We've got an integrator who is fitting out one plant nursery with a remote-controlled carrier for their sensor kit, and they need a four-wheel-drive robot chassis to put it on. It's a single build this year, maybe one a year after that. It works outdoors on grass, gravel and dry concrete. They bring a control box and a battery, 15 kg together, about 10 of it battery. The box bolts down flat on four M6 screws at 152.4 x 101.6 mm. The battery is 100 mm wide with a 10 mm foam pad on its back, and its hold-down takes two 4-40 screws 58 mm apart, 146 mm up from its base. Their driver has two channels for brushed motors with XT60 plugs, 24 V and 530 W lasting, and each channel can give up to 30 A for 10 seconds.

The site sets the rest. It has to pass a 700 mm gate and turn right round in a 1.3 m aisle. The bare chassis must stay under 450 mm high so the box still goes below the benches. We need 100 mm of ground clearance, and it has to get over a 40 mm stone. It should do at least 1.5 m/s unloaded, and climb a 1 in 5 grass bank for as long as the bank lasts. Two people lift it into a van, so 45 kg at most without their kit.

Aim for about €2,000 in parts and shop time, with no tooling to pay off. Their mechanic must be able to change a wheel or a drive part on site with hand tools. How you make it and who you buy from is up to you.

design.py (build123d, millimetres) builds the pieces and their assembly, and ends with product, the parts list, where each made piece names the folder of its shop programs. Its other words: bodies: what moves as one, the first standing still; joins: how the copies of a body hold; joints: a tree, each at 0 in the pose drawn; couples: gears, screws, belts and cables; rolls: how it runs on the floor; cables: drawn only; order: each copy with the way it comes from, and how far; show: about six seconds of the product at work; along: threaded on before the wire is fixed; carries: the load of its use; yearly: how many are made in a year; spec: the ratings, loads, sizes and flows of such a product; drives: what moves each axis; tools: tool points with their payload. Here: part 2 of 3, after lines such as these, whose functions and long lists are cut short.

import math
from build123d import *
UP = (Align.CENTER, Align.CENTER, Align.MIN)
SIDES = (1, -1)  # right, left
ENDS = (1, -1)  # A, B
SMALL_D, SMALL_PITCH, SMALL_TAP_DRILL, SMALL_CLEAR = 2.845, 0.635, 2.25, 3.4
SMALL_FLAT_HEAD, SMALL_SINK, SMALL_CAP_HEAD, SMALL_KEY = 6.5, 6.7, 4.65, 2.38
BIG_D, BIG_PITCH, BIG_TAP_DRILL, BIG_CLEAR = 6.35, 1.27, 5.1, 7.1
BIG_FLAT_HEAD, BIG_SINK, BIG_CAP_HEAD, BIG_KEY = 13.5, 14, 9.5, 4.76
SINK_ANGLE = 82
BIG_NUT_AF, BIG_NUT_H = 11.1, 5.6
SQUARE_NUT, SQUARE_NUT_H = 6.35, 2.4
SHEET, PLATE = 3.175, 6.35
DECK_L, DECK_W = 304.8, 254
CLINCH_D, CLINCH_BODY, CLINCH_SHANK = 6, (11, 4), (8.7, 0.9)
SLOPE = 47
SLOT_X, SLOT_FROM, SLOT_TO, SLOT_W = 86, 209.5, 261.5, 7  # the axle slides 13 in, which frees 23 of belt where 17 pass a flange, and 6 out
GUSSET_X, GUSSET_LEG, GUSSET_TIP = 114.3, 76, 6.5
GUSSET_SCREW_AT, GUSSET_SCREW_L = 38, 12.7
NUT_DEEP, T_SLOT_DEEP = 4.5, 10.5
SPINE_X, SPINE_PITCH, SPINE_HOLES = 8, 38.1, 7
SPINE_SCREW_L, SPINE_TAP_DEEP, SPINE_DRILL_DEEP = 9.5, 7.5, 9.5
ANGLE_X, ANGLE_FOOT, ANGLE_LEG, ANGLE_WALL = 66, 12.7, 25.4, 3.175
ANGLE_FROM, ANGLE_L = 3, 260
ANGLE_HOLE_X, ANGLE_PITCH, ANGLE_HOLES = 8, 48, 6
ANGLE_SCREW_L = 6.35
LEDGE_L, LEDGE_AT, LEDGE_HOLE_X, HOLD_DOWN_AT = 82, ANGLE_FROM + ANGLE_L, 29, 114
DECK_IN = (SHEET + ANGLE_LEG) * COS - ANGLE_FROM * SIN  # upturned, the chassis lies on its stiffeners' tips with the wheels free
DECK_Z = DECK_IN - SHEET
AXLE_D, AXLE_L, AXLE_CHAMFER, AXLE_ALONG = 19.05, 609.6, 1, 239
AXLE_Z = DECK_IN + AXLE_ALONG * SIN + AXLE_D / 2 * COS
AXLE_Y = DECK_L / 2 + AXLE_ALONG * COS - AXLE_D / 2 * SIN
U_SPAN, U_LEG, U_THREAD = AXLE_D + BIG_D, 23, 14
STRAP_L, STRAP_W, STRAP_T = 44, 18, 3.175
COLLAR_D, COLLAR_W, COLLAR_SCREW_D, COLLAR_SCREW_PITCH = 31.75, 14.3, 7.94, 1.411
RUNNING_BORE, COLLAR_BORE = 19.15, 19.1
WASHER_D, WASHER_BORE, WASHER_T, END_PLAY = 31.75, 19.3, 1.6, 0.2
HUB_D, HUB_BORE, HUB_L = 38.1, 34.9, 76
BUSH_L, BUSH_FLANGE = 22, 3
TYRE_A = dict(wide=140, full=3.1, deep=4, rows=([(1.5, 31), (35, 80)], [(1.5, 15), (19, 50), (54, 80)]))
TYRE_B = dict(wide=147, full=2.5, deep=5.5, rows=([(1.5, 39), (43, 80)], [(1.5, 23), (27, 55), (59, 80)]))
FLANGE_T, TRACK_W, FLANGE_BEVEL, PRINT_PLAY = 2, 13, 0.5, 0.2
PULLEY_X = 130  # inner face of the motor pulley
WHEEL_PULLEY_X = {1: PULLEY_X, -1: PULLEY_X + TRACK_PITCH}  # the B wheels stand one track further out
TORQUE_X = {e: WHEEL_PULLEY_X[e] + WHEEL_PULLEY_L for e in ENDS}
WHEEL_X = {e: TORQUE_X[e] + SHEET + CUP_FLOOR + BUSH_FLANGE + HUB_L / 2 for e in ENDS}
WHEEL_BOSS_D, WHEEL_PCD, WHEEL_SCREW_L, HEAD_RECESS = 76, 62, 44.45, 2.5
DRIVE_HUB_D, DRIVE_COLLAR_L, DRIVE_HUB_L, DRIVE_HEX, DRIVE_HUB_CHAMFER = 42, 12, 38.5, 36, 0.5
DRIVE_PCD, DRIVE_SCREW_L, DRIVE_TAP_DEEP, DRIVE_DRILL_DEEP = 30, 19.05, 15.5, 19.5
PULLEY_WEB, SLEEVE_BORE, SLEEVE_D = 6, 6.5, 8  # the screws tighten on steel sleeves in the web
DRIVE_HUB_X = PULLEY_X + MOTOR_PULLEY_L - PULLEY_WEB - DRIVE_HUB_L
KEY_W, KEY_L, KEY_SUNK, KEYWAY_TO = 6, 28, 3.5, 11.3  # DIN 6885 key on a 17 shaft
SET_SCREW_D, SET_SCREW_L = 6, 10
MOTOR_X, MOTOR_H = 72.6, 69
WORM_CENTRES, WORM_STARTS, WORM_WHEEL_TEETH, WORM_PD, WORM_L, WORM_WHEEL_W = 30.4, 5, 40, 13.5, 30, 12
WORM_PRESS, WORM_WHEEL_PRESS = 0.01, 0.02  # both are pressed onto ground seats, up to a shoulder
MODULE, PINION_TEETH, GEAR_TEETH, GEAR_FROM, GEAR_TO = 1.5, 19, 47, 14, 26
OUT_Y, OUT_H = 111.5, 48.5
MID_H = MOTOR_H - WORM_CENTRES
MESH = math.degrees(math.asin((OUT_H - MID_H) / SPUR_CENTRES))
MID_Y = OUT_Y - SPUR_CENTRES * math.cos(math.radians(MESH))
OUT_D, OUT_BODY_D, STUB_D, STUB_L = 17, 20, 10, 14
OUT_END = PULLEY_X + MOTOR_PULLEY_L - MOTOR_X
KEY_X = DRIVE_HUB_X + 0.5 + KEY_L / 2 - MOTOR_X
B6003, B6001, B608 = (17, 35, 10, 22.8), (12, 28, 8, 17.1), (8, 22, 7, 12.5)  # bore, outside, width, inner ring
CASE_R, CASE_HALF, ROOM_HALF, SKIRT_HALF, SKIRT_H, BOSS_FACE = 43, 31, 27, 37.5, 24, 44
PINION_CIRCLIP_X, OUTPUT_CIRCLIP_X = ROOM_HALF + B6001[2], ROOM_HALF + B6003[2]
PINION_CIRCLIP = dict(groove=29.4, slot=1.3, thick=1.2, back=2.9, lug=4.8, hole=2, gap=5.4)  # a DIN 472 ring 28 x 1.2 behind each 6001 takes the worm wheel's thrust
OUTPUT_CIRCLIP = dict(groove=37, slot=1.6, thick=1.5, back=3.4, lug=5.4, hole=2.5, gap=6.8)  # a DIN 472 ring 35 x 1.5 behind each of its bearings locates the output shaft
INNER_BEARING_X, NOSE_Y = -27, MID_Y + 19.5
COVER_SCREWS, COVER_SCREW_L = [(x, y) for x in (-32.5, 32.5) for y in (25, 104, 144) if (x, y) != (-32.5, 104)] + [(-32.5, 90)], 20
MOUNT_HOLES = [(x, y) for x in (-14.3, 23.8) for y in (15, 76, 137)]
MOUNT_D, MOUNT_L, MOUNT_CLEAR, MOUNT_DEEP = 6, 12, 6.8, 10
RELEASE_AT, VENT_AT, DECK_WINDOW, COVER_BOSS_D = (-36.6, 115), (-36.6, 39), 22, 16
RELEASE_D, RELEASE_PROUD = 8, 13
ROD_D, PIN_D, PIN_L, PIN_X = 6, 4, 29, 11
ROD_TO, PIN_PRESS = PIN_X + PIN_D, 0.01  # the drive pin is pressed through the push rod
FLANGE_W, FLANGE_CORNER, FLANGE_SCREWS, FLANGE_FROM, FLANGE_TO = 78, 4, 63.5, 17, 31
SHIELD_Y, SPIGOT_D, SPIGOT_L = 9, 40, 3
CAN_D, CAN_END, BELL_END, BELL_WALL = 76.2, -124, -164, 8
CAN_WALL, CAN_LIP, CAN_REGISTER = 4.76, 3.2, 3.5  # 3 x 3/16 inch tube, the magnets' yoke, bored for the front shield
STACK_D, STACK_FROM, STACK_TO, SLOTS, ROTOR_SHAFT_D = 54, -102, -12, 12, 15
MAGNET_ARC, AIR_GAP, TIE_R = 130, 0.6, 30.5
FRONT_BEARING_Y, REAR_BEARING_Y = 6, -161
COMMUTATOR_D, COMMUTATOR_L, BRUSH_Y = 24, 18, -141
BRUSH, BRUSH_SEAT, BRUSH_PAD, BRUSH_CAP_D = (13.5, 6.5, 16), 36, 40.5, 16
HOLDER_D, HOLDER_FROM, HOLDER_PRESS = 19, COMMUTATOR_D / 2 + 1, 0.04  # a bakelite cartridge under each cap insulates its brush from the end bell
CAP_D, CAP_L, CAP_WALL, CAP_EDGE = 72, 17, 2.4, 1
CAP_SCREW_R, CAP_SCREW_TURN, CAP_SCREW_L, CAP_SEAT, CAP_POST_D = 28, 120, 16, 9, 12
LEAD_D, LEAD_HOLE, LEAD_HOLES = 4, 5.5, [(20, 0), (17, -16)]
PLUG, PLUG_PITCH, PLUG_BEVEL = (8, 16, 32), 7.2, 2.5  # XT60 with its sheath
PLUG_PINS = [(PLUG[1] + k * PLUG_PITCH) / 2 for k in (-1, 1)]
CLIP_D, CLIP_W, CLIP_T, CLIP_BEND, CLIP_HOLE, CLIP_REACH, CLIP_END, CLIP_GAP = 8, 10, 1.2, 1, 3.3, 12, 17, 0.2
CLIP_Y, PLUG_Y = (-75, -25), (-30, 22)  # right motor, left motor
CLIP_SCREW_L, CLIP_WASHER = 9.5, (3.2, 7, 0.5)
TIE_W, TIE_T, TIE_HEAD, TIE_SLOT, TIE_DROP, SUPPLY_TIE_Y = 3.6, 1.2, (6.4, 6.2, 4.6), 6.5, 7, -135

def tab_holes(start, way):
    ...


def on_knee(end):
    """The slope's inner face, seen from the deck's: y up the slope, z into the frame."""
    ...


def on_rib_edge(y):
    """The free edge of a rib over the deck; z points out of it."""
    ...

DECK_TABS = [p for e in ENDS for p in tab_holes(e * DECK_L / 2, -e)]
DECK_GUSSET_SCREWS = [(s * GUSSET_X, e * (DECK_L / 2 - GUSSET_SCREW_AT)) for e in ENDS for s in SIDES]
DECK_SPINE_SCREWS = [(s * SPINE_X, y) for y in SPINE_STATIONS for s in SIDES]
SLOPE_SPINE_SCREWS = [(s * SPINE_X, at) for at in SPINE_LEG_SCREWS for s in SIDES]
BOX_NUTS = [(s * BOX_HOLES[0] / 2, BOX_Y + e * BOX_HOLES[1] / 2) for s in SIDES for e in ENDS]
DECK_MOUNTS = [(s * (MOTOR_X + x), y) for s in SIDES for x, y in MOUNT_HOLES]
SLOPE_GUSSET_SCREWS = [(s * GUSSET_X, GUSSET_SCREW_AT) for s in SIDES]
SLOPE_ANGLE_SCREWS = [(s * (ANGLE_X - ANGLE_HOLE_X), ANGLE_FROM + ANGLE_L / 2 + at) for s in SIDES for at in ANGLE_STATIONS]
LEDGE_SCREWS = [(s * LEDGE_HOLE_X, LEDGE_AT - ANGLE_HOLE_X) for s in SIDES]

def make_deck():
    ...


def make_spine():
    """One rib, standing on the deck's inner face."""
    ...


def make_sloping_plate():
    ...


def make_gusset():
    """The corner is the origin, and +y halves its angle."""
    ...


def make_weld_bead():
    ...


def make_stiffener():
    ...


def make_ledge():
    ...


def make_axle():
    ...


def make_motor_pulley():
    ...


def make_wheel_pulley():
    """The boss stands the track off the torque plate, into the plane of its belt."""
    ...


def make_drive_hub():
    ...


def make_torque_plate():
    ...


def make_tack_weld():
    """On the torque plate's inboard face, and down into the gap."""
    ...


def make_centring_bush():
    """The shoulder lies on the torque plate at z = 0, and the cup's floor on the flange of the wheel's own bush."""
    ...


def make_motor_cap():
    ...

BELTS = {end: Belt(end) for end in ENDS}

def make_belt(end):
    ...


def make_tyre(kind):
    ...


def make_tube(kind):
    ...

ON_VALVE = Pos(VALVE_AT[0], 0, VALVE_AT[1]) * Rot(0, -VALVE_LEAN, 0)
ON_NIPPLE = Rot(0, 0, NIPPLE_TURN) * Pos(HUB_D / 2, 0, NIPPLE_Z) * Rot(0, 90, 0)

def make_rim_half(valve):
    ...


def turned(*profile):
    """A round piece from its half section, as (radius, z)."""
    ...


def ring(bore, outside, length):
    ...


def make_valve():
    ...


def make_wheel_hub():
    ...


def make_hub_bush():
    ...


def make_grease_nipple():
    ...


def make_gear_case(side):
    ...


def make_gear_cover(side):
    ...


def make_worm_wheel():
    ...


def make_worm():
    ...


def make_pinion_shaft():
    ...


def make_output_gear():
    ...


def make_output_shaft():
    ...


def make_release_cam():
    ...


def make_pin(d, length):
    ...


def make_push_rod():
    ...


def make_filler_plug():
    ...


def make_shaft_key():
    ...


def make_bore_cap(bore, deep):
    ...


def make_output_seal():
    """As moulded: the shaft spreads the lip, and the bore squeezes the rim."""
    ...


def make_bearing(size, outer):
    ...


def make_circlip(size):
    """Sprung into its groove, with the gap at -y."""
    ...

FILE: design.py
# The motor's pieces lie along z, which is the product's y.

def make_armature():
    r, front, nose = ROTOR_SHAFT_D / 2, FRONT_BEARING_Y, B608[0] / 2
    tight = nose + WORM_PRESS / 2
    with BuildPart() as armature:
        add(turned((0, REAR_BEARING_Y), (nose, REAR_BEARING_Y), (nose, REAR_BEARING_Y + B608[2]), (5.5, REAR_BEARING_Y + B608[2]), (5.5, BRUSH_Y + COMMUTATOR_L / 2),
                   (r, BRUSH_Y + COMMUTATOR_L / 2), (r, front - 4), (10, front - 4), (10, front), (B6003[0] / 2, front), (B6003[0] / 2, FLANGE_TO), (5.3, FLANGE_TO + 4),
                   (5.3, MID_Y - WORM_L / 2), (tight, MID_Y - WORM_L / 2), (tight, MID_Y + WORM_L / 2), (nose, NOSE_Y), (nose, NOSE_Y + B608[2]), (0, NOSE_Y + B608[2])))
        with BuildSketch(Plane.XY.offset(STACK_FROM)):
            Circle(STACK_D / 2)
            with PolarLocations(STACK_D / 2, SLOTS):
                Rectangle(8, 2, mode=Mode.SUBTRACT)
            add(coil_sides(), mode=Mode.SUBTRACT)
        extrude(amount=STACK_TO - STACK_FROM)
    return armature.part


def coil_sides():
    with BuildSketch() as sides:
        with PolarLocations(STACK_D / 2, SLOTS):
            Polygon((-2.5, 3.8), (-12, 1.6), (-12, -1.6), (-2.5, -3.8), align=None)
    return sides.sketch


def make_winding():
    with BuildPart() as winding:
        extrude(Pos(0, 0, STACK_FROM) * coil_sides(), amount=STACK_TO - STACK_FROM)
        for z, way in ((STACK_TO, 1), (STACK_FROM, -1)):  # end turns
            add(turned((12, z), (STACK_D / 2 - 1.5, z), (STACK_D / 2 - 1.5, z + way * 6), (20, z + way * 11), (12, z + way * 11)))
    return winding.part


def make_commutator():
    with BuildPart() as commutator:
        with BuildSketch():
            Circle(COMMUTATOR_D / 2)
            Circle(5.5, mode=Mode.SUBTRACT)
            with PolarLocations(COMMUTATOR_D / 2, SLOTS, start_angle=180 / SLOTS):
                Rectangle(2, 0.6, mode=Mode.SUBTRACT)
        extrude(amount=COMMUTATOR_L / 2, both=True)
    return commutator.part


def make_magnet():
    with BuildPart() as magnet:
        with BuildSketch(Plane.XZ):
            with Locations((STACK_D / 2 + AIR_GAP, STACK_FROM - 4)):
                Rectangle((CAN_D - STACK_D) / 2 - CAN_WALL - AIR_GAP, STACK_TO - STACK_FROM + 8, align=Align.MIN)
        revolve(axis=Axis.Z, revolution_arc=MAGNET_ARC)
    return magnet.part


def make_can():
    r, length = CAN_D / 2, SHIELD_Y - CAN_END
    return turned((r - CAN_WALL, 0), (r, 0), (r, length), (r - CAN_LIP, length), (r - CAN_LIP, length - CAN_REGISTER), (r - CAN_WALL, length - CAN_REGISTER))


def make_front_shield():
    with BuildPart() as shield:
        with BuildSketch(Plane.XY.offset(SHIELD_Y)):
            RectangleRounded(FLANGE_W, FLANGE_W, FLANGE_CORNER)
            with GridLocations(FLANGE_SCREWS, FLANGE_SCREWS, 2, 2):
                Circle(2.75, mode=Mode.SUBTRACT)
        extrude(amount=FLANGE_FROM - SHIELD_Y)
        with Locations((0, 0, FRONT_BEARING_Y)):
            Cylinder(SPIGOT_D / 2, FLANGE_FROM + SPIGOT_L - FRONT_BEARING_Y, align=UP)
            Cylinder(CAN_D / 2 - CAN_LIP, SHIELD_Y - FRONT_BEARING_Y, align=UP)
            Cylinder(B6003[1] / 2, B6003[2], align=UP, mode=Mode.SUBTRACT)
        Hole(B6003[3] / 2 + 2)
        with PolarLocations(TIE_R, 2, start_angle=90):
            Hole(2.5)
    return shield.part


def make_end_bell():
    floor = BELL_END + BELL_WALL
    with BuildPart() as bell:
        with Locations((0, 0, BELL_END)):
            Cylinder(CAN_D / 2, CAN_END - BELL_END, align=UP)
        chamfer(bell.edges().sort_by(Axis.Z)[0], 1.5)
        with BuildSketch(Plane.YZ):  # pads of the brush caps
            with Locations((0, BRUSH_Y)):
                Circle(12)
                Rectangle(24, CAN_END - BRUSH_Y, align=(Align.CENTER, Align.MIN))
        extrude(amount=BRUSH_PAD, both=True)
        with Locations((0, 0, floor)):
            Cylinder(CAN_D / 2 - CAN_LIP, CAN_END - floor, align=UP, mode=Mode.SUBTRACT)
            Cylinder(B608[1] / 2 + 3, 2, align=UP)
        with Locations(Pos(0, 0, BRUSH_Y) * Rot(0, 90, 0)):  # seats of the brush holders
            Hole(HOLDER_D / 2)
        with Locations((0, 0, REAR_BEARING_Y)):
            Cylinder(B608[1] / 2, 10, align=UP, mode=Mode.SUBTRACT)
            Cylinder(B608[3] / 2 + 1, 2, mode=Mode.SUBTRACT)
        with Locations(Pos(0, 0, BELL_END) * Rot(180, 0, 0)):
            with PolarLocations(TIE_R, 2, start_angle=90):
                CounterBoreHole(2.7, 4.5, 5.5, BELL_WALL)
            with PolarLocations(CAP_SCREW_R, 2, start_angle=CAP_SCREW_TURN):  # tapped M4
                Hole(2, BELL_WALL)
            with Locations(*LEAD_HOLES):
                Hole(LEAD_HOLE / 2, BELL_WALL)
    return bell.part


def make_brush():
    with BuildPart() as brush:
        Box(*BRUSH, align=UP)
    return brush.part


def make_brush_holder():
    """z runs out from the motor's axis."""
    with BuildPart() as holder:
        with Locations((0, 0, HOLDER_FROM)):
            Cylinder((HOLDER_D + HOLDER_PRESS) / 2, BRUSH_PAD - HOLDER_FROM, align=UP)
        Box(BRUSH[0], BRUSH[1], BRUSH_PAD, align=UP, mode=Mode.SUBTRACT)
        with Locations((0, 0, BRUSH_SEAT)):
            Cylinder(BRUSH_CAP_D / 2, BRUSH_PAD - BRUSH_SEAT, align=UP, mode=Mode.SUBTRACT)
        with Locations(*[Pos(0, 0, LEAD_HOLES[0][0]) * turn for turn in (Rot(0, 90, 0), Rot(-90, 0, 0))]):  # the lead enters from behind or from the side
            Cylinder(LEAD_HOLE / 2, HOLDER_D, align=UP, mode=Mode.SUBTRACT)
    return holder.part


def make_brush_cap():
    with BuildPart() as cap:
        Cylinder(BRUSH_CAP_D / 2, BRUSH_PAD - BRUSH_SEAT, align=UP)
        with Locations((0, 0, BRUSH_PAD - BRUSH_SEAT)):
            Cylinder(BRUSH_CAP_D / 2 + 1.5, 3, align=UP)
        chamfer(cap.edges().sort_by(Axis.Z)[-1], 1)
        with Locations((0, 0, BRUSH_PAD - BRUSH_SEAT + 3)):
            Box(12, 1.6, 3, mode=Mode.SUBTRACT)
    return cap.part


def make_plug():
    """XT60, standing on its narrow edge; the leads enter at -y."""
    wide, tall, long = PLUG
    with BuildPart() as plug:
        with BuildSketch(Plane.XZ) as section:
            Rectangle(wide, tall, align=(Align.CENTER, Align.MIN))
            chamfer(section.vertices().group_by(Axis.Y)[-1], PLUG_BEVEL)
        extrude(amount=-long)
        with BuildSketch(Plane.XZ.offset(-long)) as mouth:
            with Locations((0, 0.8)):
                Rectangle(wide - 1.6, tall - 1.6, align=(Align.CENTER, Align.MIN))
            chamfer(mouth.vertices().group_by(Axis.Y)[-1], 2)
            with Locations(*[(0, z) for z in PLUG_PINS]):
                Circle(1.75, mode=Mode.SUBTRACT)
        extrude(amount=8, mode=Mode.SUBTRACT)
    return plug.part


# ---------- bought hardware

def sink_drop(sink, head):
    """How far a flat head lies under the mouth of its countersink."""
    return (sink - head) / 2 / math.tan(math.radians(SINK_ANGLE / 2))


def socketed(body, top, key, deep):
    with BuildPart() as screw:
        add(body)
        with BuildSketch(Plane.XY.offset(top)):
            RegularPolygon(key / 2, 6, major_radius=False)
        extrude(amount=-deep, mode=Mode.SUBTRACT)
    return screw.part


def shank(d, length):
    return [(0, -length), (0.4 * d, -length), (d / 2, 0.1 * d - length)]


def make_cap_screw(d, length, head, key):
    return socketed(turned(*shank(d, length), (d / 2, 0), (head / 2, 0), (head / 2, 0.9 * d), (head / 2 - 0.1 * d, d), (0, d)), d, key, 0.55 * d)


def make_flat_screw(d, length, head, key, angle=SINK_ANGLE):
    cone = (head - d) / 2 / math.tan(math.radians(angle / 2))
    return socketed(turned(*shank(d, length), (d / 2, -cone), (head / 2, 0), (0, 0)), 0, key, 0.45 * d)


def make_set_screw(d, length, key):
    return socketed(make_pin(d, length), 0, key, 0.5 * length)


def make_flange_bolt():
    with BuildPart() as bolt:
        with BuildSketch():
            RegularPolygon(5, 6, major_radius=False)
        extrude(amount=6.6)
        Cone(16, 4.75, 6.6, align=UP, mode=Mode.INTERSECT)
        add(turned(*shank(MOUNT_D, MOUNT_L), (MOUNT_D / 2, 0), (7.1, 0), (7.1, 1.1), (4.9, 2), (0, 2)))
    return bolt.part


def make_hex_nut():
    with BuildPart() as nut:
        with BuildSketch():
            RegularPolygon(BIG_NUT_AF / 2, 6, major_radius=False)
        extrude(amount=BIG_NUT_H)
        Cone(BIG_NUT_AF / 2 + 9, BIG_NUT_AF / 2 - 0.2, BIG_NUT_H, align=UP, mode=Mode.INTERSECT)
        Hole(BIG_D / 2)
    return nut.part


def make_square_nut():
    with BuildPart() as nut:
        Box(SQUARE_NUT, SQUARE_NUT, SQUARE_NUT_H, align=UP)
        Hole(SMALL_D / 2)
    return nut.part


def make_clinch_nut():
    (body, high), (neck, deep) = CLINCH_BODY, CLINCH_SHANK
    return turned((CLINCH_D / 2, -deep), (neck / 2, -deep), (neck / 2, 0), (body / 2, 0), (body / 2, high), (CLINCH_D / 2, high))


def make_u_bolt():
    """The axle runs along x through the origin; the legs point to -z."""
    r = U_SPAN / 2
    with BuildPart() as bolt:
        with BuildLine(Plane.YZ) as path:
            Line((r, -U_LEG), (r, 0))
            ThreePointArc((r, 0), (0, r), (-r, 0))
            Line((-r, 0), (-r, -U_LEG))
        with BuildSketch(Plane.XY.offset(-U_LEG)):
            with Locations((0, r)):
                Circle(BIG_D / 2)
        sweep(path=path.line)
    return bolt.part


def make_u_strap():
    with BuildPart() as strap:
        with BuildSketch():
            RectangleRounded(STRAP_W, STRAP_L, 1)
            with GridLocations(0, U_SPAN, 1, 2):
                Circle(BIG_CLEAR / 2, mode=Mode.SUBTRACT)
        extrude(amount=STRAP_T)
    return strap.part


def make_collar():
    with BuildPart() as collar:
        Cylinder(COLLAR_D / 2, COLLAR_W)
        chamfer(collar.edges().filter_by(GeomType.CIRCLE), 0.8)
        Hole(COLLAR_BORE / 2)
        with Locations(Rot(0, 90, 0)):
            Cylinder(COLLAR_SCREW_D / 2, COLLAR_D, align=UP, mode=Mode.SUBTRACT)
    return collar.part


def make_lead_clip():
    """The leads run along y through the loop; the screw is at +x."""
    r, bend = (CLIP_D + CLIP_T) / 2, CLIP_BEND + CLIP_T / 2
    middle, upper = r + CLIP_T / 2, 1.5 * CLIP_T + CLIP_GAP
    fall = math.degrees(math.asin((middle - upper - bend) / (r + bend)))
    root = (r + bend) * math.cos(math.radians(fall))
    with BuildPart() as clip:
        with BuildLine(Plane.XZ) as path:
            Line((CLIP_END, CLIP_T / 2), (0, CLIP_T / 2))
            CenterArc((0, middle), r, -90, -270 - fall)
            CenterArc((root, upper + bend), bend, 180 - fall, 90 + fall)
            Line((root, upper), (CLIP_END, upper))
        with BuildSketch(Plane(origin=(CLIP_END, 0, CLIP_T / 2), x_dir=(0, 1, 0), z_dir=(-1, 0, 0))):
            Rectangle(CLIP_W, CLIP_T)
        sweep(path=path.line)
        with Locations((CLIP_REACH, 0)):
            Cylinder(CLIP_HOLE / 2, CLIP_W, mode=Mode.SUBTRACT)
        fillet(clip.edges().filter_by(Axis.Z).group_by(Axis.X)[-1], 0.4 * CLIP_W)
    return clip.part


def make_cable_tie():
    """Drawn tight round a plug on the edge of a rib, and through the slot under it."""
    wide, tall, _ = PLUG
    half = [(PLATE / 2, -TIE_DROP), (wide / 2, 0), (wide / 2, tall - PLUG_BEVEL), (wide / 2 - PLUG_BEVEL, tall)]
    bundle = half + [(-x, z) for x, z in half[::-1]]
    with BuildPart() as tie:
        with BuildSketch(Plane.XZ):
            Polygon(*bundle, align=None)
            offset(amount=TIE_T)
            Polygon(*bundle, align=None, mode=Mode.SUBTRACT)
        extrude(amount=TIE_W / 2, both=True)
        with Locations((0, 0, tall)):
            Box(*TIE_HEAD, align=UP)
    return tie.part


# ---------- places

FLIP = Rot(180, 0, 0)
CORNERS = [(s, e) for s in SIDES for e in ENDS]  # right A, right B, left A, left B


def on_slope(end):
    """The plate's outer face: x across, y down the slope, z into the frame."""
    return Pos(0, 0, DECK_IN) * on_knee(end) * Pos(0, 0, -SHEET)


def on_spine(side):
    return Pos(side * SPINE_X, 0, DECK_IN)


def outward(side, x, y, z, turn=0):
    """z points out of that side; x is turned up from +y by turn."""
    return Location(Plane(origin=(side * x, y, z), x_dir=(0, 1, 0), z_dir=(side, 0, 0))) * Rot(0, 0, side * turn)


def on_axle(side, end, x, turn=0):
    return outward(side, x, end * AXLE_Y, AXLE_Z, turn)


def on_wheel(side, end, x=WHEEL_X):
    return on_axle(side, end, x[end], BELTS[end].wheel_turn)


def on_gearbox(side, x=0, y=0, h=0):
    return Pos(side * (MOTOR_X + x), y, DECK_IN + h)


def on_output(side, x=0):
    return outward(side, MOTOR_X + x, OUT_Y, DECK_IN + OUT_H, MESH)


def on_mid(side, x=0, turn=MESH):
    return outward(side, MOTOR_X + x, MID_Y, DECK_IN + MID_H, turn)


def on_motor(side, y=0):
    """z along the motor toward its gearbox, x toward the middle of the deck."""
    return Location(Plane(origin=(side * MOTOR_X, y, DECK_IN + MOTOR_H), x_dir=(-side, 0, 0), z_dir=(0, 1, 0)))


def on_cap(side):
    return on_motor(side, BELL_END) * FLIP


def on_brush(side, way, r):
    return on_motor(side, BRUSH_Y) * Rot(0, way * 90, 0) * Pos(0, 0, r)


def on_clamp(end, side):
    return on_slope(end) * Pos(side * SLOT_X, AXLE_ALONG, 0)


def on_gusset(side, end):
    return Location(Plane(origin=(side * GUSSET_X, end * DECK_L / 2, DECK_IN), x_dir=(0, end, 0), z_dir=(end, 0, 0))) * Rot(0, 0, SLOPE / 2) * Pos(0, 0, -PLATE / 2)


def on_stiffener(end, side):
    return on_slope(end) * Location(Plane(origin=(side * ANGLE_X, ANGLE_FROM + ANGLE_L / 2, 0), x_dir=(-side, 0, 0), z_dir=(0, -side, 0)))


SUNK = Pos(0, 0, sink_drop(SMALL_SINK, SMALL_FLAT_HEAD)) * FLIP
GUSSET_SCREWS = [Pos(*p, DECK_Z) for p in DECK_GUSSET_SCREWS] + [on_slope(e) * Pos(p) for e in ENDS for p in SLOPE_GUSSET_SCREWS]
SPINE_SCREWS = [Pos(*p, DECK_Z) for p in DECK_SPINE_SCREWS] + [on_slope(e) * Pos(p) for e in ENDS for p in SLOPE_SPINE_SCREWS]
ANGLE_SCREWS = [on_slope(e) * Pos(p) for e in ENDS for p in SLOPE_ANGLE_SCREWS] + [on_slope(-1) * Pos(p) for p in LEDGE_SCREWS]
BEADS = [Pos(*p, DECK_Z) for p in DECK_TABS] + [on_slope(e) * Pos(p) for e in ENDS for p in tab_holes(0, 1)]
ON_LEDGE = on_slope(-1) * Location(Plane(origin=(0, LEDGE_AT, 0), x_dir=(0, -1, 0), z_dir=(1, 0, 0)))
INNER_WASHER_X = {e: WHEEL_PULLEY_X[e] - END_PLAY - WASHER_T for e in ENDS}
OUTER_WASHER_X = {e: WHEEL_X[e] + HUB_L / 2 + BUSH_FLANGE + END_PLAY for e in ENDS}
WASHERS = [on_axle(s, e, INNER_WASHER_X[e]) for s, e in CORNERS] + [on_axle(s, e, OUTER_WASHER_X[e]) for s, e in CORNERS]
COLLARS = [on_axle(s, e, INNER_WASHER_X[e] - COLLAR_W / 2, 90) for s, e in CORNERS] + [on_axle(s, e, OUTER_WASHER_X[e] + WASHER_T + COLLAR_W / 2, 90) for s, e in CORNERS]
SEATS_6003 = [place for s in SIDES for place in (on_output(s, ROOM_HALF), on_output(s, INNER_BEARING_X), on_motor(s, FRONT_BEARING_Y))]
SEATS_6001 = [on_mid(s, x) for s in SIDES for x in (ROOM_HALF, -ROOM_HALF - B6001[2])]
SEATS_608 = [on_motor(s, y) for s in SIDES for y in (NOSE_Y, REAR_BEARING_Y)]
ROD_FROM = RELEASE_AT[0] + RELEASE_D / 2 + 0.1
PLUGS = [on_spine(-s) * on_rib_edge(y) for s, y in zip(SIDES, PLUG_Y)]  # of the right motor, of the left motor
CLIPS = [on_spine(-s) * on_rib_edge(y) * Rot(0, 0, 90 - 90 * s) * Pos(-CLIP_REACH, 0, 0) for s, y in zip(SIDES, CLIP_Y)]
CLIP_SEATS = [place * Pos(CLIP_REACH, 0, 2 * CLIP_T + CLIP_GAP) for place in CLIPS]

if __name__ == "__main__":
    slope, gusset, stiffener, axle = make_sloping_plate(), make_gusset(), make_stiffener(), make_axle()
    spine, bead, clinch_nut, tie, sleeve = make_spine(), make_weld_bead(), make_clinch_nut(), make_cable_tie(), ring(SLEEVE_BORE, SLEEVE_D, PULLEY_WEB)
    motor_pulley, drive_hub, motor_cap, torque_plate = make_motor_pulley(), make_drive_hub(), make_motor_cap(), make_torque_plate()
    wheel_pulley, belt_a, belt_b = make_wheel_pulley(), make_belt(1), make_belt(-1)
    tyre_a, tyre_b, tube_a, tube_b = make_tyre(TYRE_A), make_tyre(TYRE_B), make_tube(TYRE_A), make_tube(TYRE_B)
    outer_rim, inner_rim, wheel_hub, hub_bush = make_rim_half(True), make_rim_half(False), make_wheel_hub(), make_hub_bush()

    valve, nipple, centring_bush, tack = make_valve(), make_grease_nipple(), make_centring_bush(), make_tack_weld()
    shield, can, bell, magnet = make_front_shield(), make_can(), make_end_bell(), make_magnet()
    armature, winding, commutator, worm = make_armature(), make_winding(), make_commutator(), make_worm()
    brush, brush_cap, brush_spring = make_brush(), make_brush_cap(), ring(4.5, 5.5, BRUSH_SEAT - COMMUTATOR_D / 2 - BRUSH[2])
    worm_wheel, pinion, gear, shaft = make_worm_wheel(), make_pinion_shaft(), make_output_gear(), make_output_shaft()
    cam, rod, pin = make_release_cam(), make_push_rod(), make_pin(PIN_D, PIN_L)
    pin_spring, filler, key = ring(4.2, 5.6, BOSS_FACE - 10 - ROD_TO), make_filler_plug(), make_shaft_key()
    large_cap, small_cap, seal = make_bore_cap(B6003[1], 3), make_bore_cap(B6001[1], BOSS_FACE - PINION_CIRCLIP_X - PINION_CIRCLIP["slot"]), make_output_seal()
    pinion_circlip, output_circlip, brush_holder = make_circlip(PINION_CIRCLIP), make_circlip(OUTPUT_CIRCLIP), make_brush_holder()
    rings = {(size, outer): make_bearing(size, outer) for size in (B6003, B6001, B608) for outer in (0, 1)}
    tie_bolt, flange_screw, cover_screw = make_cap_screw(5, 174, 8.5, 4), make_cap_screw(5, 16, 8.5, 4), make_flat_screw(5, COVER_SCREW_L, 9.2, 3, 90)
    gusset_screw, spine_screw = (make_flat_screw(SMALL_D, length, SMALL_FLAT_HEAD, 1.6) for length in (GUSSET_SCREW_L, SPINE_SCREW_L))
    pulley_screw = make_flat_screw(BIG_D, WHEEL_SCREW_L, BIG_FLAT_HEAD, 4)
    angle_screw, hub_screw = make_cap_screw(SMALL_D, ANGLE_SCREW_L, SMALL_CAP_HEAD, SMALL_KEY), make_cap_screw(BIG_D, DRIVE_SCREW_L, BIG_CAP_HEAD, BIG_KEY)
    cap_screw, set_screw = make_cap_screw(4, CAP_SCREW_L, 7, 3), make_set_screw(SET_SCREW_D, SET_SCREW_L, 3)
    collar, collar_screw, washer = make_collar(), make_set_screw(COLLAR_SCREW_D, (COLLAR_D - AXLE_D) / 2, 4), ring(WASHER_BORE, WASHER_D, WASHER_T)
    u_bolt, strap, hex_nut, square_nut, mount_bolt, plug = make_u_bolt(), make_u_strap(), make_hex_nut(), make_square_nut(), make_flange_bolt(), make_plug()
    clip, clip_washer, clip_screw = make_lead_clip(), ring(*CLIP_WASHER), make_cap_screw(SMALL_D, CLIP_SCREW_L, SMALL_CAP_HEAD, SMALL_KEY)
    assembly = Compound(children=[
        Pos(0, 0, DECK_Z) * make_deck(),  # Deck-1
        *[Pos(*p, DECK_IN) * clinch_nut for p in BOX_NUTS],  # Control box nut
        *[on_spine(s) * spine for s in SIDES],  # Spine
        *[on_slope(e) * slope for e in ENDS],  # Sloping plate
        *[on_gusset(s, e) * gusset for e in ENDS for s in SIDES],  # Gusset
        *[on_stiffener(e, s) * stiffener for e in ENDS for s in SIDES],  # Stiffener
        ON_LEDGE * make_ledge(),  # Battery ledge-1
        *[place * FLIP * bead for place in BEADS],  # Plug weld
        *[place * SUNK * gusset_screw for place in GUSSET_SCREWS],  # Gusset screw
        *[place * Pos(0, 0, SHEET + NUT_DEEP) * square_nut for place in GUSSET_SCREWS],  # Square nut
        *[place * SUNK * spine_screw for place in SPINE_SCREWS],  # Spine screw
        *[place * Pos(0, 0, -ANGLE_WALL) * FLIP * angle_screw for place in ANGLE_SCREWS],  # Stiffener screw
        *[on_axle(1, e, 0) * axle for e in ENDS],  # Axle
        *[on_clamp(e, s) * Pos(0, 0, SHEET + AXLE_D / 2) * u_bolt for e in ENDS for s in SIDES],  # U-bolt
        *[on_clamp(e, s) * FLIP * strap for e in ENDS for s in SIDES],  # U-bolt strap
        *[on_clamp(e, s) * Pos(0, k * U_SPAN / 2, -STRAP_T) * FLIP * hex_nut for e in ENDS for s in SIDES for k in (1, -1)],  # U-bolt nut
        *[place * collar for place in COLLARS],  # Axle collar
        *[place * Pos(COLLAR_D / 2, 0, 0) * Rot(0, 90, 0) * collar_screw for place in COLLARS],  # Collar set screw
        *[place * washer for place in WASHERS],  # Thrust washer
        *[on_wheel(s, 1) * tyre_a for s in SIDES],  # Tyre A
        *[on_wheel(s, -1) * tyre_b for s in SIDES],  # Tyre B
        *[on_wheel(s, 1) * tube_a for s in SIDES],  # Inner tube A
        *[on_wheel(s, -1) * tube_b for s in SIDES],  # Inner tube B
        *[on_wheel(s, 1) * outer_rim for s in SIDES],  # Outer rim A
        *[on_wheel(s, -1) * outer_rim for s in SIDES],  # Outer rim B
        *[on_wheel(s, e) * FLIP * inner_rim for s, e in CORNERS],  # Inner rim
        *[on_wheel(s, e) * wheel_hub for s, e in CORNERS],  # Wheel hub
        *[on_wheel(s, e) * Rot(turn, 0, 0) * Pos(0, 0, HUB_L / 2) * hub_bush for s, e in CORNERS for turn in (0, 180)],  # Hub bush
        *[on_wheel(s, e) * ON_VALVE * valve for s, e in CORNERS],  # Tyre valve
        *[on_wheel(s, e) * ON_NIPPLE * nipple for s, e in CORNERS],  # Grease nipple
        *[on_wheel(s, e, TORQUE_X) * torque_plate for s, e in CORNERS],  # Torque plate
        *[on_wheel(s, e, TORQUE_X) * p * tack for s, e in CORNERS for p in PolarLocations(0, 3)],  # Tack weld
        *[on_wheel(s, e, TORQUE_X) * Pos(0, 0, SHEET) * centring_bush for s, e in CORNERS],  # Centring bush
        *[on_wheel(s, e, WHEEL_PULLEY_X) * wheel_pulley for s, e in CORNERS],  # Wheel pulley
        *[on_wheel(s, e, WHEEL_PULLEY_X) * p * Pos(0, 0, HEAD_RECESS) * FLIP * pulley_screw for s, e in CORNERS for p in PolarLocations(WHEEL_PCD / 2, 3)],  # Pulley screw
        *[outward(1, s * (WHEEL_PULLEY_X[1] + FLANGE_T + TRACK_W / 2), OUT_Y, DECK_IN + OUT_H, BELTS[1].turn) * belt_a for s in SIDES],  # Short belt
        *[outward(1, s * (WHEEL_PULLEY_X[-1] + FLANGE_T + TRACK_W / 2), OUT_Y, DECK_IN + OUT_H, BELTS[-1].turn) * belt_b for s in SIDES],  # Long belt
        *[on_output(s, PULLEY_X - MOTOR_X) * motor_pulley for s in SIDES],  # Motor pulley
        *[on_output(s, DRIVE_HUB_X - MOTOR_X) * drive_hub for s in SIDES],  # Drive hub
        *[on_output(s, KEY_X) * Pos(OUT_D / 2 - KEY_SUNK, 0, 0) * Rot(0, 90, 0) * key for s in SIDES],  # Shaft key
        *[on_output(s, DRIVE_HUB_X - MOTOR_X + DRIVE_COLLAR_L / 2) * Pos(OUT_D / 2 - KEY_SUNK + KEY_W + SET_SCREW_L, 0, 0) * Rot(0, 90, 0) * set_screw for s in SIDES],  # Hub set screw
        *[on_output(s, OUT_END) * Pos(0, k * DRIVE_PCD / 2, 0) * hub_screw for s in SIDES for k in (1, -1)],  # Hub screw
        *[on_output(s, OUT_END - PULLEY_WEB) * Pos(0, k * DRIVE_PCD / 2, 0) * sleeve for s in SIDES for k in (1, -1)],  # Hub screw sleeve
        on_gearbox(1) * make_gear_case(1),  # Right gear case-1
        on_gearbox(-1) * make_gear_case(-1),  # Left gear case-1
        on_gearbox(1) * make_gear_cover(1),  # Right gearbox cover-1
        on_gearbox(-1) * make_gear_cover(-1),  # Left gearbox cover-1
        *[on_gearbox(s, *p) * FLIP * cover_screw for s in SIDES for p in COVER_SCREWS],  # Gearbox cover screw
        *[on_gearbox(s, *VENT_AT, 1 - SHEET) * FLIP * filler for s in SIDES],  # Filler plug
        *[on_gearbox(s, *RELEASE_AT) * cam for s in SIDES],  # Freewheel cam
        *[on_output(s) * shaft for s in SIDES],  # Output shaft
        *[on_output(s) * gear for s in SIDES],  # Output gear
        *[on_output(s, ROD_TO) * rod for s in SIDES],  # Freewheel push rod
        *[on_output(s, PIN_X) * Pos(PIN_L / 2, 0, 0) * Rot(0, 90, 0) * pin for s in SIDES],  # Drive pin
        *[on_output(s, ROD_TO) * pin_spring for s in SIDES],  # Freewheel spring
        *[on_output(s, BOSS_FACE) * seal for s in SIDES],  # Output seal
        *[on_output(s, -BOSS_FACE) * FLIP * large_cap for s in SIDES],  # Output bore cap
        *[on_mid(s) * Rot(turn, 0, 0) * Pos(0, 0, BOSS_FACE) * small_cap for s in SIDES for turn in (0, 180)],  # Pinion bore cap
        *[on_mid(s) * Rot(turn, 0, 0) * Pos(0, 0, PINION_CIRCLIP_X) * pinion_circlip for s in SIDES for turn in (0, 180)],  # Pinion circlip
        *[place * output_circlip for s in SIDES for place in (on_output(s, OUTPUT_CIRCLIP_X), on_output(s, INNER_BEARING_X) * FLIP)],  # Output circlip
        *[on_mid(s) * pinion for s in SIDES],  # Pinion shaft
        *[on_mid(s, 0, 180 / WORM_WHEEL_TEETH) * worm_wheel for s in SIDES],  # Worm wheel
        *[on_motor(s, MID_Y) * Rot(0, 0, -90 * s) * worm for s in SIDES],  # Worm
        *[on_motor(s) * armature for s in SIDES],  # Motor armature
        *[on_motor(s) * winding for s in SIDES],  # Armature winding
        *[on_motor(s, BRUSH_Y) * commutator for s in SIDES],  # Commutator
        *[on_motor(s, CAN_END) * can for s in SIDES],  # Motor can
        *[on_motor(s) * Rot(0, 0, turn - MAGNET_ARC / 2) * magnet for s in SIDES for turn in (0, 180)],  # Field magnet
        *[on_motor(s) * shield for s in SIDES],  # Motor front shield
        *[on_motor(s) * bell for s in SIDES],  # Motor end bell
        *[on_motor(s, BELL_END + 5.5) * Pos(0, k * TIE_R, 0) * FLIP * tie_bolt for s in SIDES for k in (1, -1)],  # Motor tie bolt
        *[on_motor(s, SHIELD_Y) * p * FLIP * flange_screw for s in SIDES for p in GridLocations(FLANGE_SCREWS, FLANGE_SCREWS, 2, 2)],  # Motor flange screw
        *[on_brush(s, k, 0) * brush_holder for s in SIDES for k in (1, -1)],  # Brush holder
        *[on_brush(s, k, COMMUTATOR_D / 2) * brush for s in SIDES for k in (1, -1)],  # Carbon brush
        *[on_brush(s, k, COMMUTATOR_D / 2 + BRUSH[2]) * brush_spring for s in SIDES for k in (1, -1)],  # Brush spring
        *[on_brush(s, k, BRUSH_SEAT) * brush_cap for s in SIDES for k in (1, -1)],  # Brush cap
        *[place * rings[B6003, 0] for place in SEATS_6003],  # Bearing 6003 inner ring
        *[place * rings[B6003, 1] for place in SEATS_6003],  # Bearing 6003 outer ring
        *[place * rings[B6001, 0] for place in SEATS_6001],  # Bearing 6001 inner ring
        *[place * rings[B6001, 1] for place in SEATS_6001],  # Bearing 6001 outer ring
        *[place * rings[B608, 0] for place in SEATS_608],  # Bearing 608 inner ring
        *[place * rings[B608, 1] for place in SEATS_608],  # Bearing 608 outer ring
        *[Pos(*p, DECK_Z) * FLIP * mount_bolt for p in DECK_MOUNTS],  # Gearbox bolt
        *[on_cap(s) * motor_cap for s in SIDES],  # Motor cap
        *[on_cap(s) * p * Pos(0, 0, CAP_SEAT) * cap_screw for s in SIDES for p in PolarLocations(CAP_SCREW_R, 2, start_angle=CAP_SCREW_TURN)],  # Motor cap screw
        *[place * plug for place in PLUGS],  # Motor plug
        *[place * Pos(0, PLUG[2] / 2, 0) * tie for place in PLUGS],  # Plug tie
        *[place * clip for place in CLIPS],  # Lead clip
        *[place * clip_washer for place in CLIP_SEATS],  # Lead clip washer
        *[place * Pos(0, 0, CLIP_WASHER[2]) * clip_screw for place in CLIP_SEATS],  # Lead clip screw
    ])


def copies(name, *numbers):
    return [f"{name}-{n}" for n in numbers]


def first(name, count):
    return copies(name, *range(1, count + 1))


def share(name, each, k):
    """The copies of a piece that belong to side or wheel k."""
    return copies(name, *range(k * each + 1, (k + 1) * each + 1))


def made(folder, material, finish, **more):
    return {"folder": folder, "material": material, "finish": finish, **more}


def bought(name, material, finish, grams=None, **more):
    return {"bought": name, "material": material, "finish": finish, **({"grams": grams} if grams else {}), **more}


def thread(male, d, pitch, start, stop):
    return {"male": male, "d": d, "pitch": pitch, "from": list(start), "to": list(stop)}


def screw(name, d, pitch, start, length, finish, grams):
    return bought(name, "alloy steel", finish, grams, threads=[thread(True, d, pitch, (0, 0, -start), (0, 0, -length))])


def at(place):
    return [round(v, 3) for v in place.position]


def way(place, x=0, y=0, z=1):
    return [round(v, 5) for v in (place * Pos(x, y, z)).position - place.position]


GEARMOTOR = "wheelchair gearmotor with worm and spur gearbox 19.8:1, brushed 24 V 200 W, 162 rpm, 17 mm keyed shaft"
WHEEL = "lawn tractor front wheel 15x6.00-6, turf tyre and tube on a steel rim, 3/4 in bushes, 166 kg"
U_BOLT = "U-bolt 1/4-20 for 3/4 in bar, zinc plated"
ALUMINIUM, CAST, STEEL = "aluminium 6061-T6", "aluminium A380", "case-hardening steel 16MnCr5"
GEARMOTOR_PARTS = {  # copies in one gearmotor, material, finish
    "Gearbox cover screw": (6, "alloy steel", "zinc steel"), "Filler plug": (1, "steel", "#4a7fc0 paint"), "Freewheel cam": (1, STEEL, "#4a7fc0 paint"),
    "Output shaft": (1, STEEL, "blackened steel"), "Output gear": (1, STEEL, "steel"), "Freewheel push rod": (1, STEEL, "steel"), "Drive pin": (1, STEEL, "steel"),
    "Freewheel spring": (1, "spring steel", "steel"), "Output seal": (1, "rubber NBR", "black rubber"), "Output bore cap": (1, "rubber NBR", "black rubber"),
    "Pinion bore cap": (2, "rubber NBR", "black rubber"), "Pinion shaft": (1, STEEL, "steel"), "Worm wheel": (1, "phosphor bronze", "bronze"), "Worm": (1, STEEL, "steel"),
    "Motor armature": (1, "electrical steel M400-50A", "steel"), "Armature winding": (1, "copper", "copper"), "Commutator": (1, "copper", "copper"),
    "Motor can": (1, "mild steel S235", "#2a2c30 paint"), "Field magnet": (2, "ferrite", "black"), "Motor front shield": (1, CAST, "aluminium"),
    "Motor end bell": (1, CAST, "black paint"), "Motor tie bolt": (2, "alloy steel", "zinc steel"), "Motor flange screw": (4, "alloy steel", "zinc steel"),
    "Carbon brush": (2, "carbon graphite", "black"), "Brush spring": (2, "spring steel", "steel"), "Brush cap": (2, "bakelite", "black plastic"),
    "Brush holder": (2, "bakelite", "black plastic"), "Pinion circlip": (2, "spring steel", "blackened steel"), "Output circlip": (2, "spring steel", "blackened steel"),
    **{f"Bearing {size} {part} ring": (count, "bearing steel 100Cr6", "steel") for size, count in (("6003", 3), ("6001", 2), ("608", 2)) for part in ("inner", "outer")}}
GRAMS = {"Field magnet": 190, "Carbon brush": 2.3, "Brush spring": 0.4, "Freewheel spring": 0.8, "Armature winding": 460}
TAPPED = {"Motor end bell": {"threads": [thread(False, 4, 0.7, at(FLIP * Pos(0, 0, -BELL_END) * p), at(FLIP * Pos(0, 0, -BELL_END - BELL_WALL) * p))
                                         for p in PolarLocations(CAP_SCREW_R, 2, start_angle=CAP_SCREW_TURN)]}}
SIDE_NAMES, WHEEL_NAMES = ("right", "left"), ("right wheel A", "right wheel B", "left wheel A", "left wheel B")
PAYLOAD = 15
SPUR_RATIO, WORM_RATIO = GEAR_TEETH / PINION_TEETH, WORM_WHEEL_TEETH / WORM_STARTS


def gearmotor(k):
    hand = SIDE_NAMES[k].capitalize()
    return [f"{hand} gear case-1", f"{hand} gearbox cover-1", *(c for name, (each, *_) in GEARMOTOR_PARTS.items() for c in share(name, each, k))]


def wheel(w):
    k, end = w // 2, "AB"[w % 2]
    return [*(f"{name} {end}-{k + 1}" for name in ("Tyre", "Inner tube", "Outer rim")), *(f"{name}-{w + 1}" for name in ("Inner rim", "Wheel hub", "Tyre valve", "Grease nipple")), *share("Hub bush", 2, w)]


def wheel_drive(w):
    return [*(f"{name}-{w + 1}" for name in ("Torque plate", "Centring bush", "Wheel pulley")), *share("Pulley screw", 3, w)]


bodies, joints, couples, drives, cables, joins = {"frame": ["Deck-1"]}, [], [], [], [], []
for k, s in enumerate(SIDES):
    side, n = SIDE_NAMES[k], k + 1
    output, mid, rotor = f"{side} output", f"{side} pinion", f"{side} rotor"
    bodies[output] = [*(f"{name}-{n}" for name in ("Output shaft", "Output gear", "Freewheel push rod", "Drive pin", "Freewheel spring", "Shaft key", "Drive hub", "Hub set screw", "Motor pulley")),
                      *share("Hub screw", 2, k), *share("Hub screw sleeve", 2, k), *share("Bearing 6003 inner ring", 3, k)[:2]]
    bodies[mid] = [f"Pinion shaft-{n}", f"Worm wheel-{n}", *share("Bearing 6001 inner ring", 2, k)]
    bodies[rotor] = [*(f"{name}-{n}" for name in ("Motor armature", "Armature winding", "Commutator", "Worm")), share("Bearing 6003 inner ring", 3, k)[2], *share("Bearing 608 inner ring", 2, k)]
    joints += [{"name": name, "type": "hinge", "on": "frame", "moves": name, "at": at(place), "axis": axis}
               for name, place, axis in ((output, on_output(s), [-1, 0, 0]), (mid, on_mid(s), [-1, 0, 0]), (rotor, on_motor(s), [0, 1, 0]))]
    couples += [{"follows": mid, "drive": output, "ratio": -SPUR_RATIO, "between": [f"Pinion shaft-{n}", f"Output gear-{n}"]},
                {"follows": rotor, "drive": mid, "ratio": WORM_RATIO, "between": [f"Worm-{n}", f"Worm wheel-{n}"]}]
    joins += [[f"Worm-{n}", f"Motor armature-{n}", "press"], [f"Worm wheel-{n}", f"Pinion shaft-{n}", "press"], [f"Drive pin-{n}", f"Freewheel push rod-{n}", "press"]]  # as the gearmotor is sold
    drives.append({"joint": output, "by": [f"Motor can-{n}", f"Motor armature-{n}"], "rated": 9.4, "peak": 22, "speed": 162 * 6})  # at 11 A, at the driver's 26 A, unloaded
for w, (s, e) in enumerate(CORNERS):
    name, k, end = WHEEL_NAMES[w], w // 2, "AB"[w % 2]
    bodies[name] = wheel(w) + wheel_drive(w) + share("Tack weld", 3, w)
    joints.append({"name": name, "type": "hinge", "on": "frame", "moves": name, "at": at(on_wheel(s, e)), "axis": [-1, 0, 0]})
    couples.append({"follows": name, "drive": f"{SIDE_NAMES[k]} output", "between": [f"Wheel pulley-{w + 1}", f"Motor pulley-{k + 1}"], "belt": f"{'Short' if e > 0 else 'Long'} belt-{k + 1}"})
    joins += [[seam, f"{name}-{w + 1}", "weld"] for seam in share("Tack weld", 3, w) for name in ("Torque plate", "Inner rim")]
    joins += [[f"Centring bush-{w + 1}", f"Torque plate-{w + 1}", "press"]]
    joins += [[f"Grease nipple-{w + 1}", f"Wheel hub-{w + 1}", "press"]]  # a drive-in nipple, as the wheel is sold
    joins += [[f"Wheel hub-{w + 1}", rim, "weld"] for rim in (f"Inner rim-{w + 1}", f"Outer rim {end}-{k + 1}")]  # as the wheel is sold
joins += [[nut, "Deck-1", "press"] for nut in first("Control box nut", 4)]
joins += [[f"Gusset-{g + 1}", plate, "weld"] for g in range(4) for plate in ("Deck-1", f"Sloping plate-{g // 2 + 1}")]  # TIG plug welds on the tabs; the knees have no seam
joins += [[bead, plate, "weld"] for plate, beads in (("Deck-1", first("Plug weld", 8)), *((f"Sloping plate-{j + 1}", share("Plug weld", 4, j + 2)) for j in range(2))) for bead in beads]
joins += [[f"Plug tie-{k + 1}", held, "tie"] for k in range(2) for held in (f"Motor plug-{k + 1}", f"Spine-{2 - k}")]

# Supply: one rail, 24 V from the two-channel driver in the rover's control box. That box, with fuse, contactor and stop button, and the battery are units of their own.
# The box's leads come round the waist of slope B, 80 inside the belts, and are tied along the spine to the plugs.
# Right motor: channel 1, by Motor plug-1 and the white and grey 12 AWG leads to its two brush holders. It gives 0.85 N m an ampere at the output, and is rated at 11 A.
# A turn on the spot, laden on dry concrete, takes 19 N m and 22 A. The driver is set to 26 A for 10 seconds, and then falls back to 11 A.
# Left motor: channel 2, the same, by Motor plug-2 and the red and black leads. The brakes are removed, so without power it rolls on a slope; there are no encoders, sensors or fans.
LEAD_RUNS = [  # colour, and the way from the cap to the clip, with heights from the deck's inner face
    [("white", [((37, -205, 88), (-0.6, 0, 0.8)), ((6, -160, 100), (-0.5, 1, -0.3)), ((-16, -112, 64), (-0.2, 1, -0.8))]),
     ("grey", [((46, -206, 107), (-0.5, 0, 0.8)), ((12, -162, 110), (-0.3, 1, -0.5)), ((-14, -114, 58), (-0.4, 0.9, -1))])],
    [("red", [((-35, -206, 81), (0.9, 0, 0.4)), ((-14, -163, 78), (-0.2, 1, -0.4)), ((6, -96, 53), (0.5, 0.9, -0.2))]),
     ("black", [((-35, -203, 63), (1, 0.15, 0.45)), ((-20, -165, 68), (0, 1, -0.1)), ((5, -96, 48), (0.3, 1, -0.2))])]]
for k, s in enumerate(SIDES):
    for (colour, run), (x, y), pin, stacked in zip(LEAD_RUNS[k], LEAD_HOLES, PLUG_PINS[::-1], (1.5, 0.5)):
        clipped = [(at(CLIPS[k] * Pos(0, s * end * CLIP_W / 2, CLIP_T + stacked * LEAD_D)), way(CLIPS[k], 0, s, 0)) for end in (-1, 1)]
        hole = on_cap(s) * Pos(x, y, 0)
        on_brushes = on_cap(s) * Pos(0, 0, BELL_END - BRUSH_Y)
        if y:  # this lead comes round the commutator from the far brush
            start = [(at(on_brushes * Pos(-LEAD_HOLES[0][0], -out / 2, 0)), way(hole, 0, -1, 0)) for out in (BRUSH[1], HOLDER_D)]
            start += [(at(on_brushes * Pos(p)), way(hole, *d)) for p, d in (((-10, -24, 0), (1, -0.4, 0)), ((11, -20, 2), (1, 0.6, 0.7)))]
        else:
            start = [(at(on_brushes * Pos(x, 0, BRUSH[0] / 2)), way(hole))]
        through = [*start, (at(hole * Pos(0, 0, -BELL_WALL)), way(hole)), (at(hole * Pos(0, 0, CAP_L + 1)), way(hole)),
                   *((at(Pos(0, 0, DECK_IN) * Pos(p)), d) for p, d in run), *clipped, (at(PLUGS[k] * Pos(0, 0, pin)), way(PLUGS[k], 0, 1, 0))]
        cables.append({"d": LEAD_D, "finish": f"{colour} plastic", "through": [["frame", list(p), list(d)] for p, d in through]})


def put(names, way_in=None, travel=0):
    return {"put": [names] if isinstance(names, str) else names, **({"from": list(way_in), "travel": travel} if way_in else {})}


ABOVE, BELOW = (0, 0, 1), (0, 0, -1)
order = [put("Deck-1"), put(first("Control box nut", 4), ABOVE, 20), put(first("Spine", 2), ABOVE, 20), put(first("Spine screw", 14), BELOW, 20), put(first("Gusset", 4), ABOVE, 20)]
order += [put(copies("Square nut", 1, 3, 5, 8), (1, 0, 0), 20), put(copies("Square nut", 2, 4, 6, 7), (-1, 0, 0), 20), put(first("Gusset screw", 4), BELOW, 20)]
for j, e in enumerate(ENDS):
    outside = way(on_slope(e), z=-1)
    order += [put(f"Sloping plate-{j + 1}", outside, 20), put(share("Gusset screw", 2, j + 2), outside, 20), put(copies("Spine screw", *range(15 + 4 * j, 19 + 4 * j)), outside, 20)]
order += [{"put": first("Plug weld", 16), "in_place": "poured"}]
for j, e in enumerate(ENDS):
    outside = way(on_slope(e), z=-1)
    order += [put(share("Stiffener", 2, j), outside, 20), put(share("Stiffener screw", 2 * ANGLE_HOLES, j), outside, 40)]
order += [put("Battery ledge-1", way(ON_LEDGE, 0, 1, 0), 20), put(share("Stiffener screw", 2, 2 * ANGLE_HOLES), way(ON_LEDGE, 0, 1, 0), 40)]
for k, s in enumerate(SIDES):
    n, out = k + 1, (s, 0, 0)
    order += [{"group": f"{SIDE_NAMES[k]} drive", "steps": [
        put(gearmotor(k)), put(f"Motor cap-{n}", (0, -1, 0), 20), put(share("Motor cap screw", 2, k), (0, -1, 0), 30), put(f"Shaft key-{n}", way(on_output(s), 1, 0, 0), 20),
        put(f"Drive hub-{n}", out, 70), put(f"Hub set screw-{n}", way(on_output(s), 1, 0, 0), 20)]},
        put(f"@{SIDE_NAMES[k]} drive", ABOVE, 150), put(share("Gearbox bolt", 6, k), BELOW, 20)]
order += [put(f"{name}-{k + 1}", way(CLIPS[k]), 20) for name in ("Lead clip", "Lead clip washer", "Lead clip screw") for k in range(2)]
order += [put(first("Motor plug", 2), ABOVE, 20), {"put": first("Plug tie", 2), "in_place": "tied"}]  # the plugs are soldered on once the leads are through the caps
for j, e in enumerate(ENDS):
    inside, outside = way(on_slope(e)), way(on_slope(e), z=-1)
    order += [put(f"Axle-{j + 1}", inside, 40), put(share("U-bolt", 2, j), inside, 50), put(share("U-bolt strap", 2, j), outside, 30), put(share("U-bolt nut", 4, j), outside, 30)]
for w, (s, e) in enumerate(CORNERS):
    n, out, inward = w + 1, (s, 0, 0), (-s, 0, 0)
    plate, bush, pulley, *screws = wheel_drive(w)
    rubber = [c for c in wheel(w) if c.startswith(("Tyre", "Inner tube"))]  # off while the plate is welded and painted, then levered over the flange
    belt = {"put": [f"{'Short' if e > 0 else 'Long'} belt-{w // 2 + 1}"], "in_place": "wound"}  # an endless belt, hung loose over axle and output shaft before its wheel
    order += [put(f"Axle collar-{n}", out, 210), put(f"Collar set screw-{n}", ABOVE, 20), put(f"Thrust washer-{n}", out, 190),
              {"group": f"plate {n}", "steps": [put(plate), put(bush, out, 30)]},
              {"group": WHEEL_NAMES[w], "steps": [put([c for c in wheel(w) if c not in rubber]), put(f"@plate {n}", inward, 40), {"put": share("Tack weld", 3, w), "in_place": "poured"},
                                                  put(rubber, out, 150), put(pulley, inward, 40), put(screws, inward, 60)]},
              belt, put(f"@{WHEEL_NAMES[w]}", out, 190), put(f"Thrust washer-{n + 4}", out, 50), put(f"Axle collar-{n + 4}", out, 50), put(f"Collar set screw-{n + 4}", ABOVE, 15)]
for k, s in enumerate(SIDES):  # each pulley goes on inside its two belts, with the axles slid in; screw clamps then draw each axle toward the plate's foot, and the U-bolts are tightened
    order += [put(f"Motor pulley-{k + 1}", (s, 0, 0), 50), put(share("Hub screw sleeve", 2, k), (s, 0, 0), 30), put(share("Hub screw", 2, k), (s, 0, 0), 50)]

product = {
    "name": "Four-wheel skid-steer outdoor rover chassis",
    "yearly": 1,
    "pieces": {
        "Deck": made("deck", ALUMINIUM, "aluminium"),
        "Spine": made("spine", ALUMINIUM, "aluminium"),
        "Sloping plate": made("sloping_plate", ALUMINIUM, "aluminium"),
        "Gusset": made("gusset", ALUMINIUM, "aluminium"),
        "Stiffener": made("stiffener", "aluminium 6063-T6", "aluminium"),
        "Battery ledge": made("battery_ledge", "aluminium 6063-T6", "aluminium"),
        "Axle": made("axle", "steel C45", "chrome"),
        "Torque plate": made("torque_plate", "mild steel S235", "black paint"),
        "Centring bush": made("centring_bush", "free-cutting steel 11SMnPb30", "zinc steel"),
        "Drive hub": made("drive_hub", "steel C45", "blackened steel"),
        "Motor pulley": made("motor_pulley", "PETG", "#e8321e plastic"),
        "Wheel pulley": made("wheel_pulley", "PETG", "#e8321e plastic"),
        "Motor cap": made("motor_cap", "ASA", "#2a3fc0 plastic"),
        **{f"{side.capitalize()} gear case": bought(GEARMOTOR, CAST, "aluminium") for side in SIDE_NAMES},
        **{f"{side.capitalize()} gearbox cover": bought(GEARMOTOR, CAST, "aluminium", threads=[thread(False, MOUNT_D, 1, (s * x, y, 0), (s * x, y, MOUNT_DEEP)) for x, y in MOUNT_HOLES])
           for s, side in zip(SIDES, SIDE_NAMES)},
        **{name: bought(GEARMOTOR, material, finish, GRAMS.get(name), **TAPPED.get(name, {})) for name, (_, material, finish) in GEARMOTOR_PARTS.items()},
        **{f"Tyre {end}": bought(WHEEL, "rubber NR", "black rubber", 2150) for end in "AB"},
        **{f"Inner tube {end}": bought(WHEEL, "butyl rubber", "black rubber", 400) for end in "AB"},
        "Outer rim A": bought(WHEEL, "steel DC01", "#a9b2b8 paint", 510),
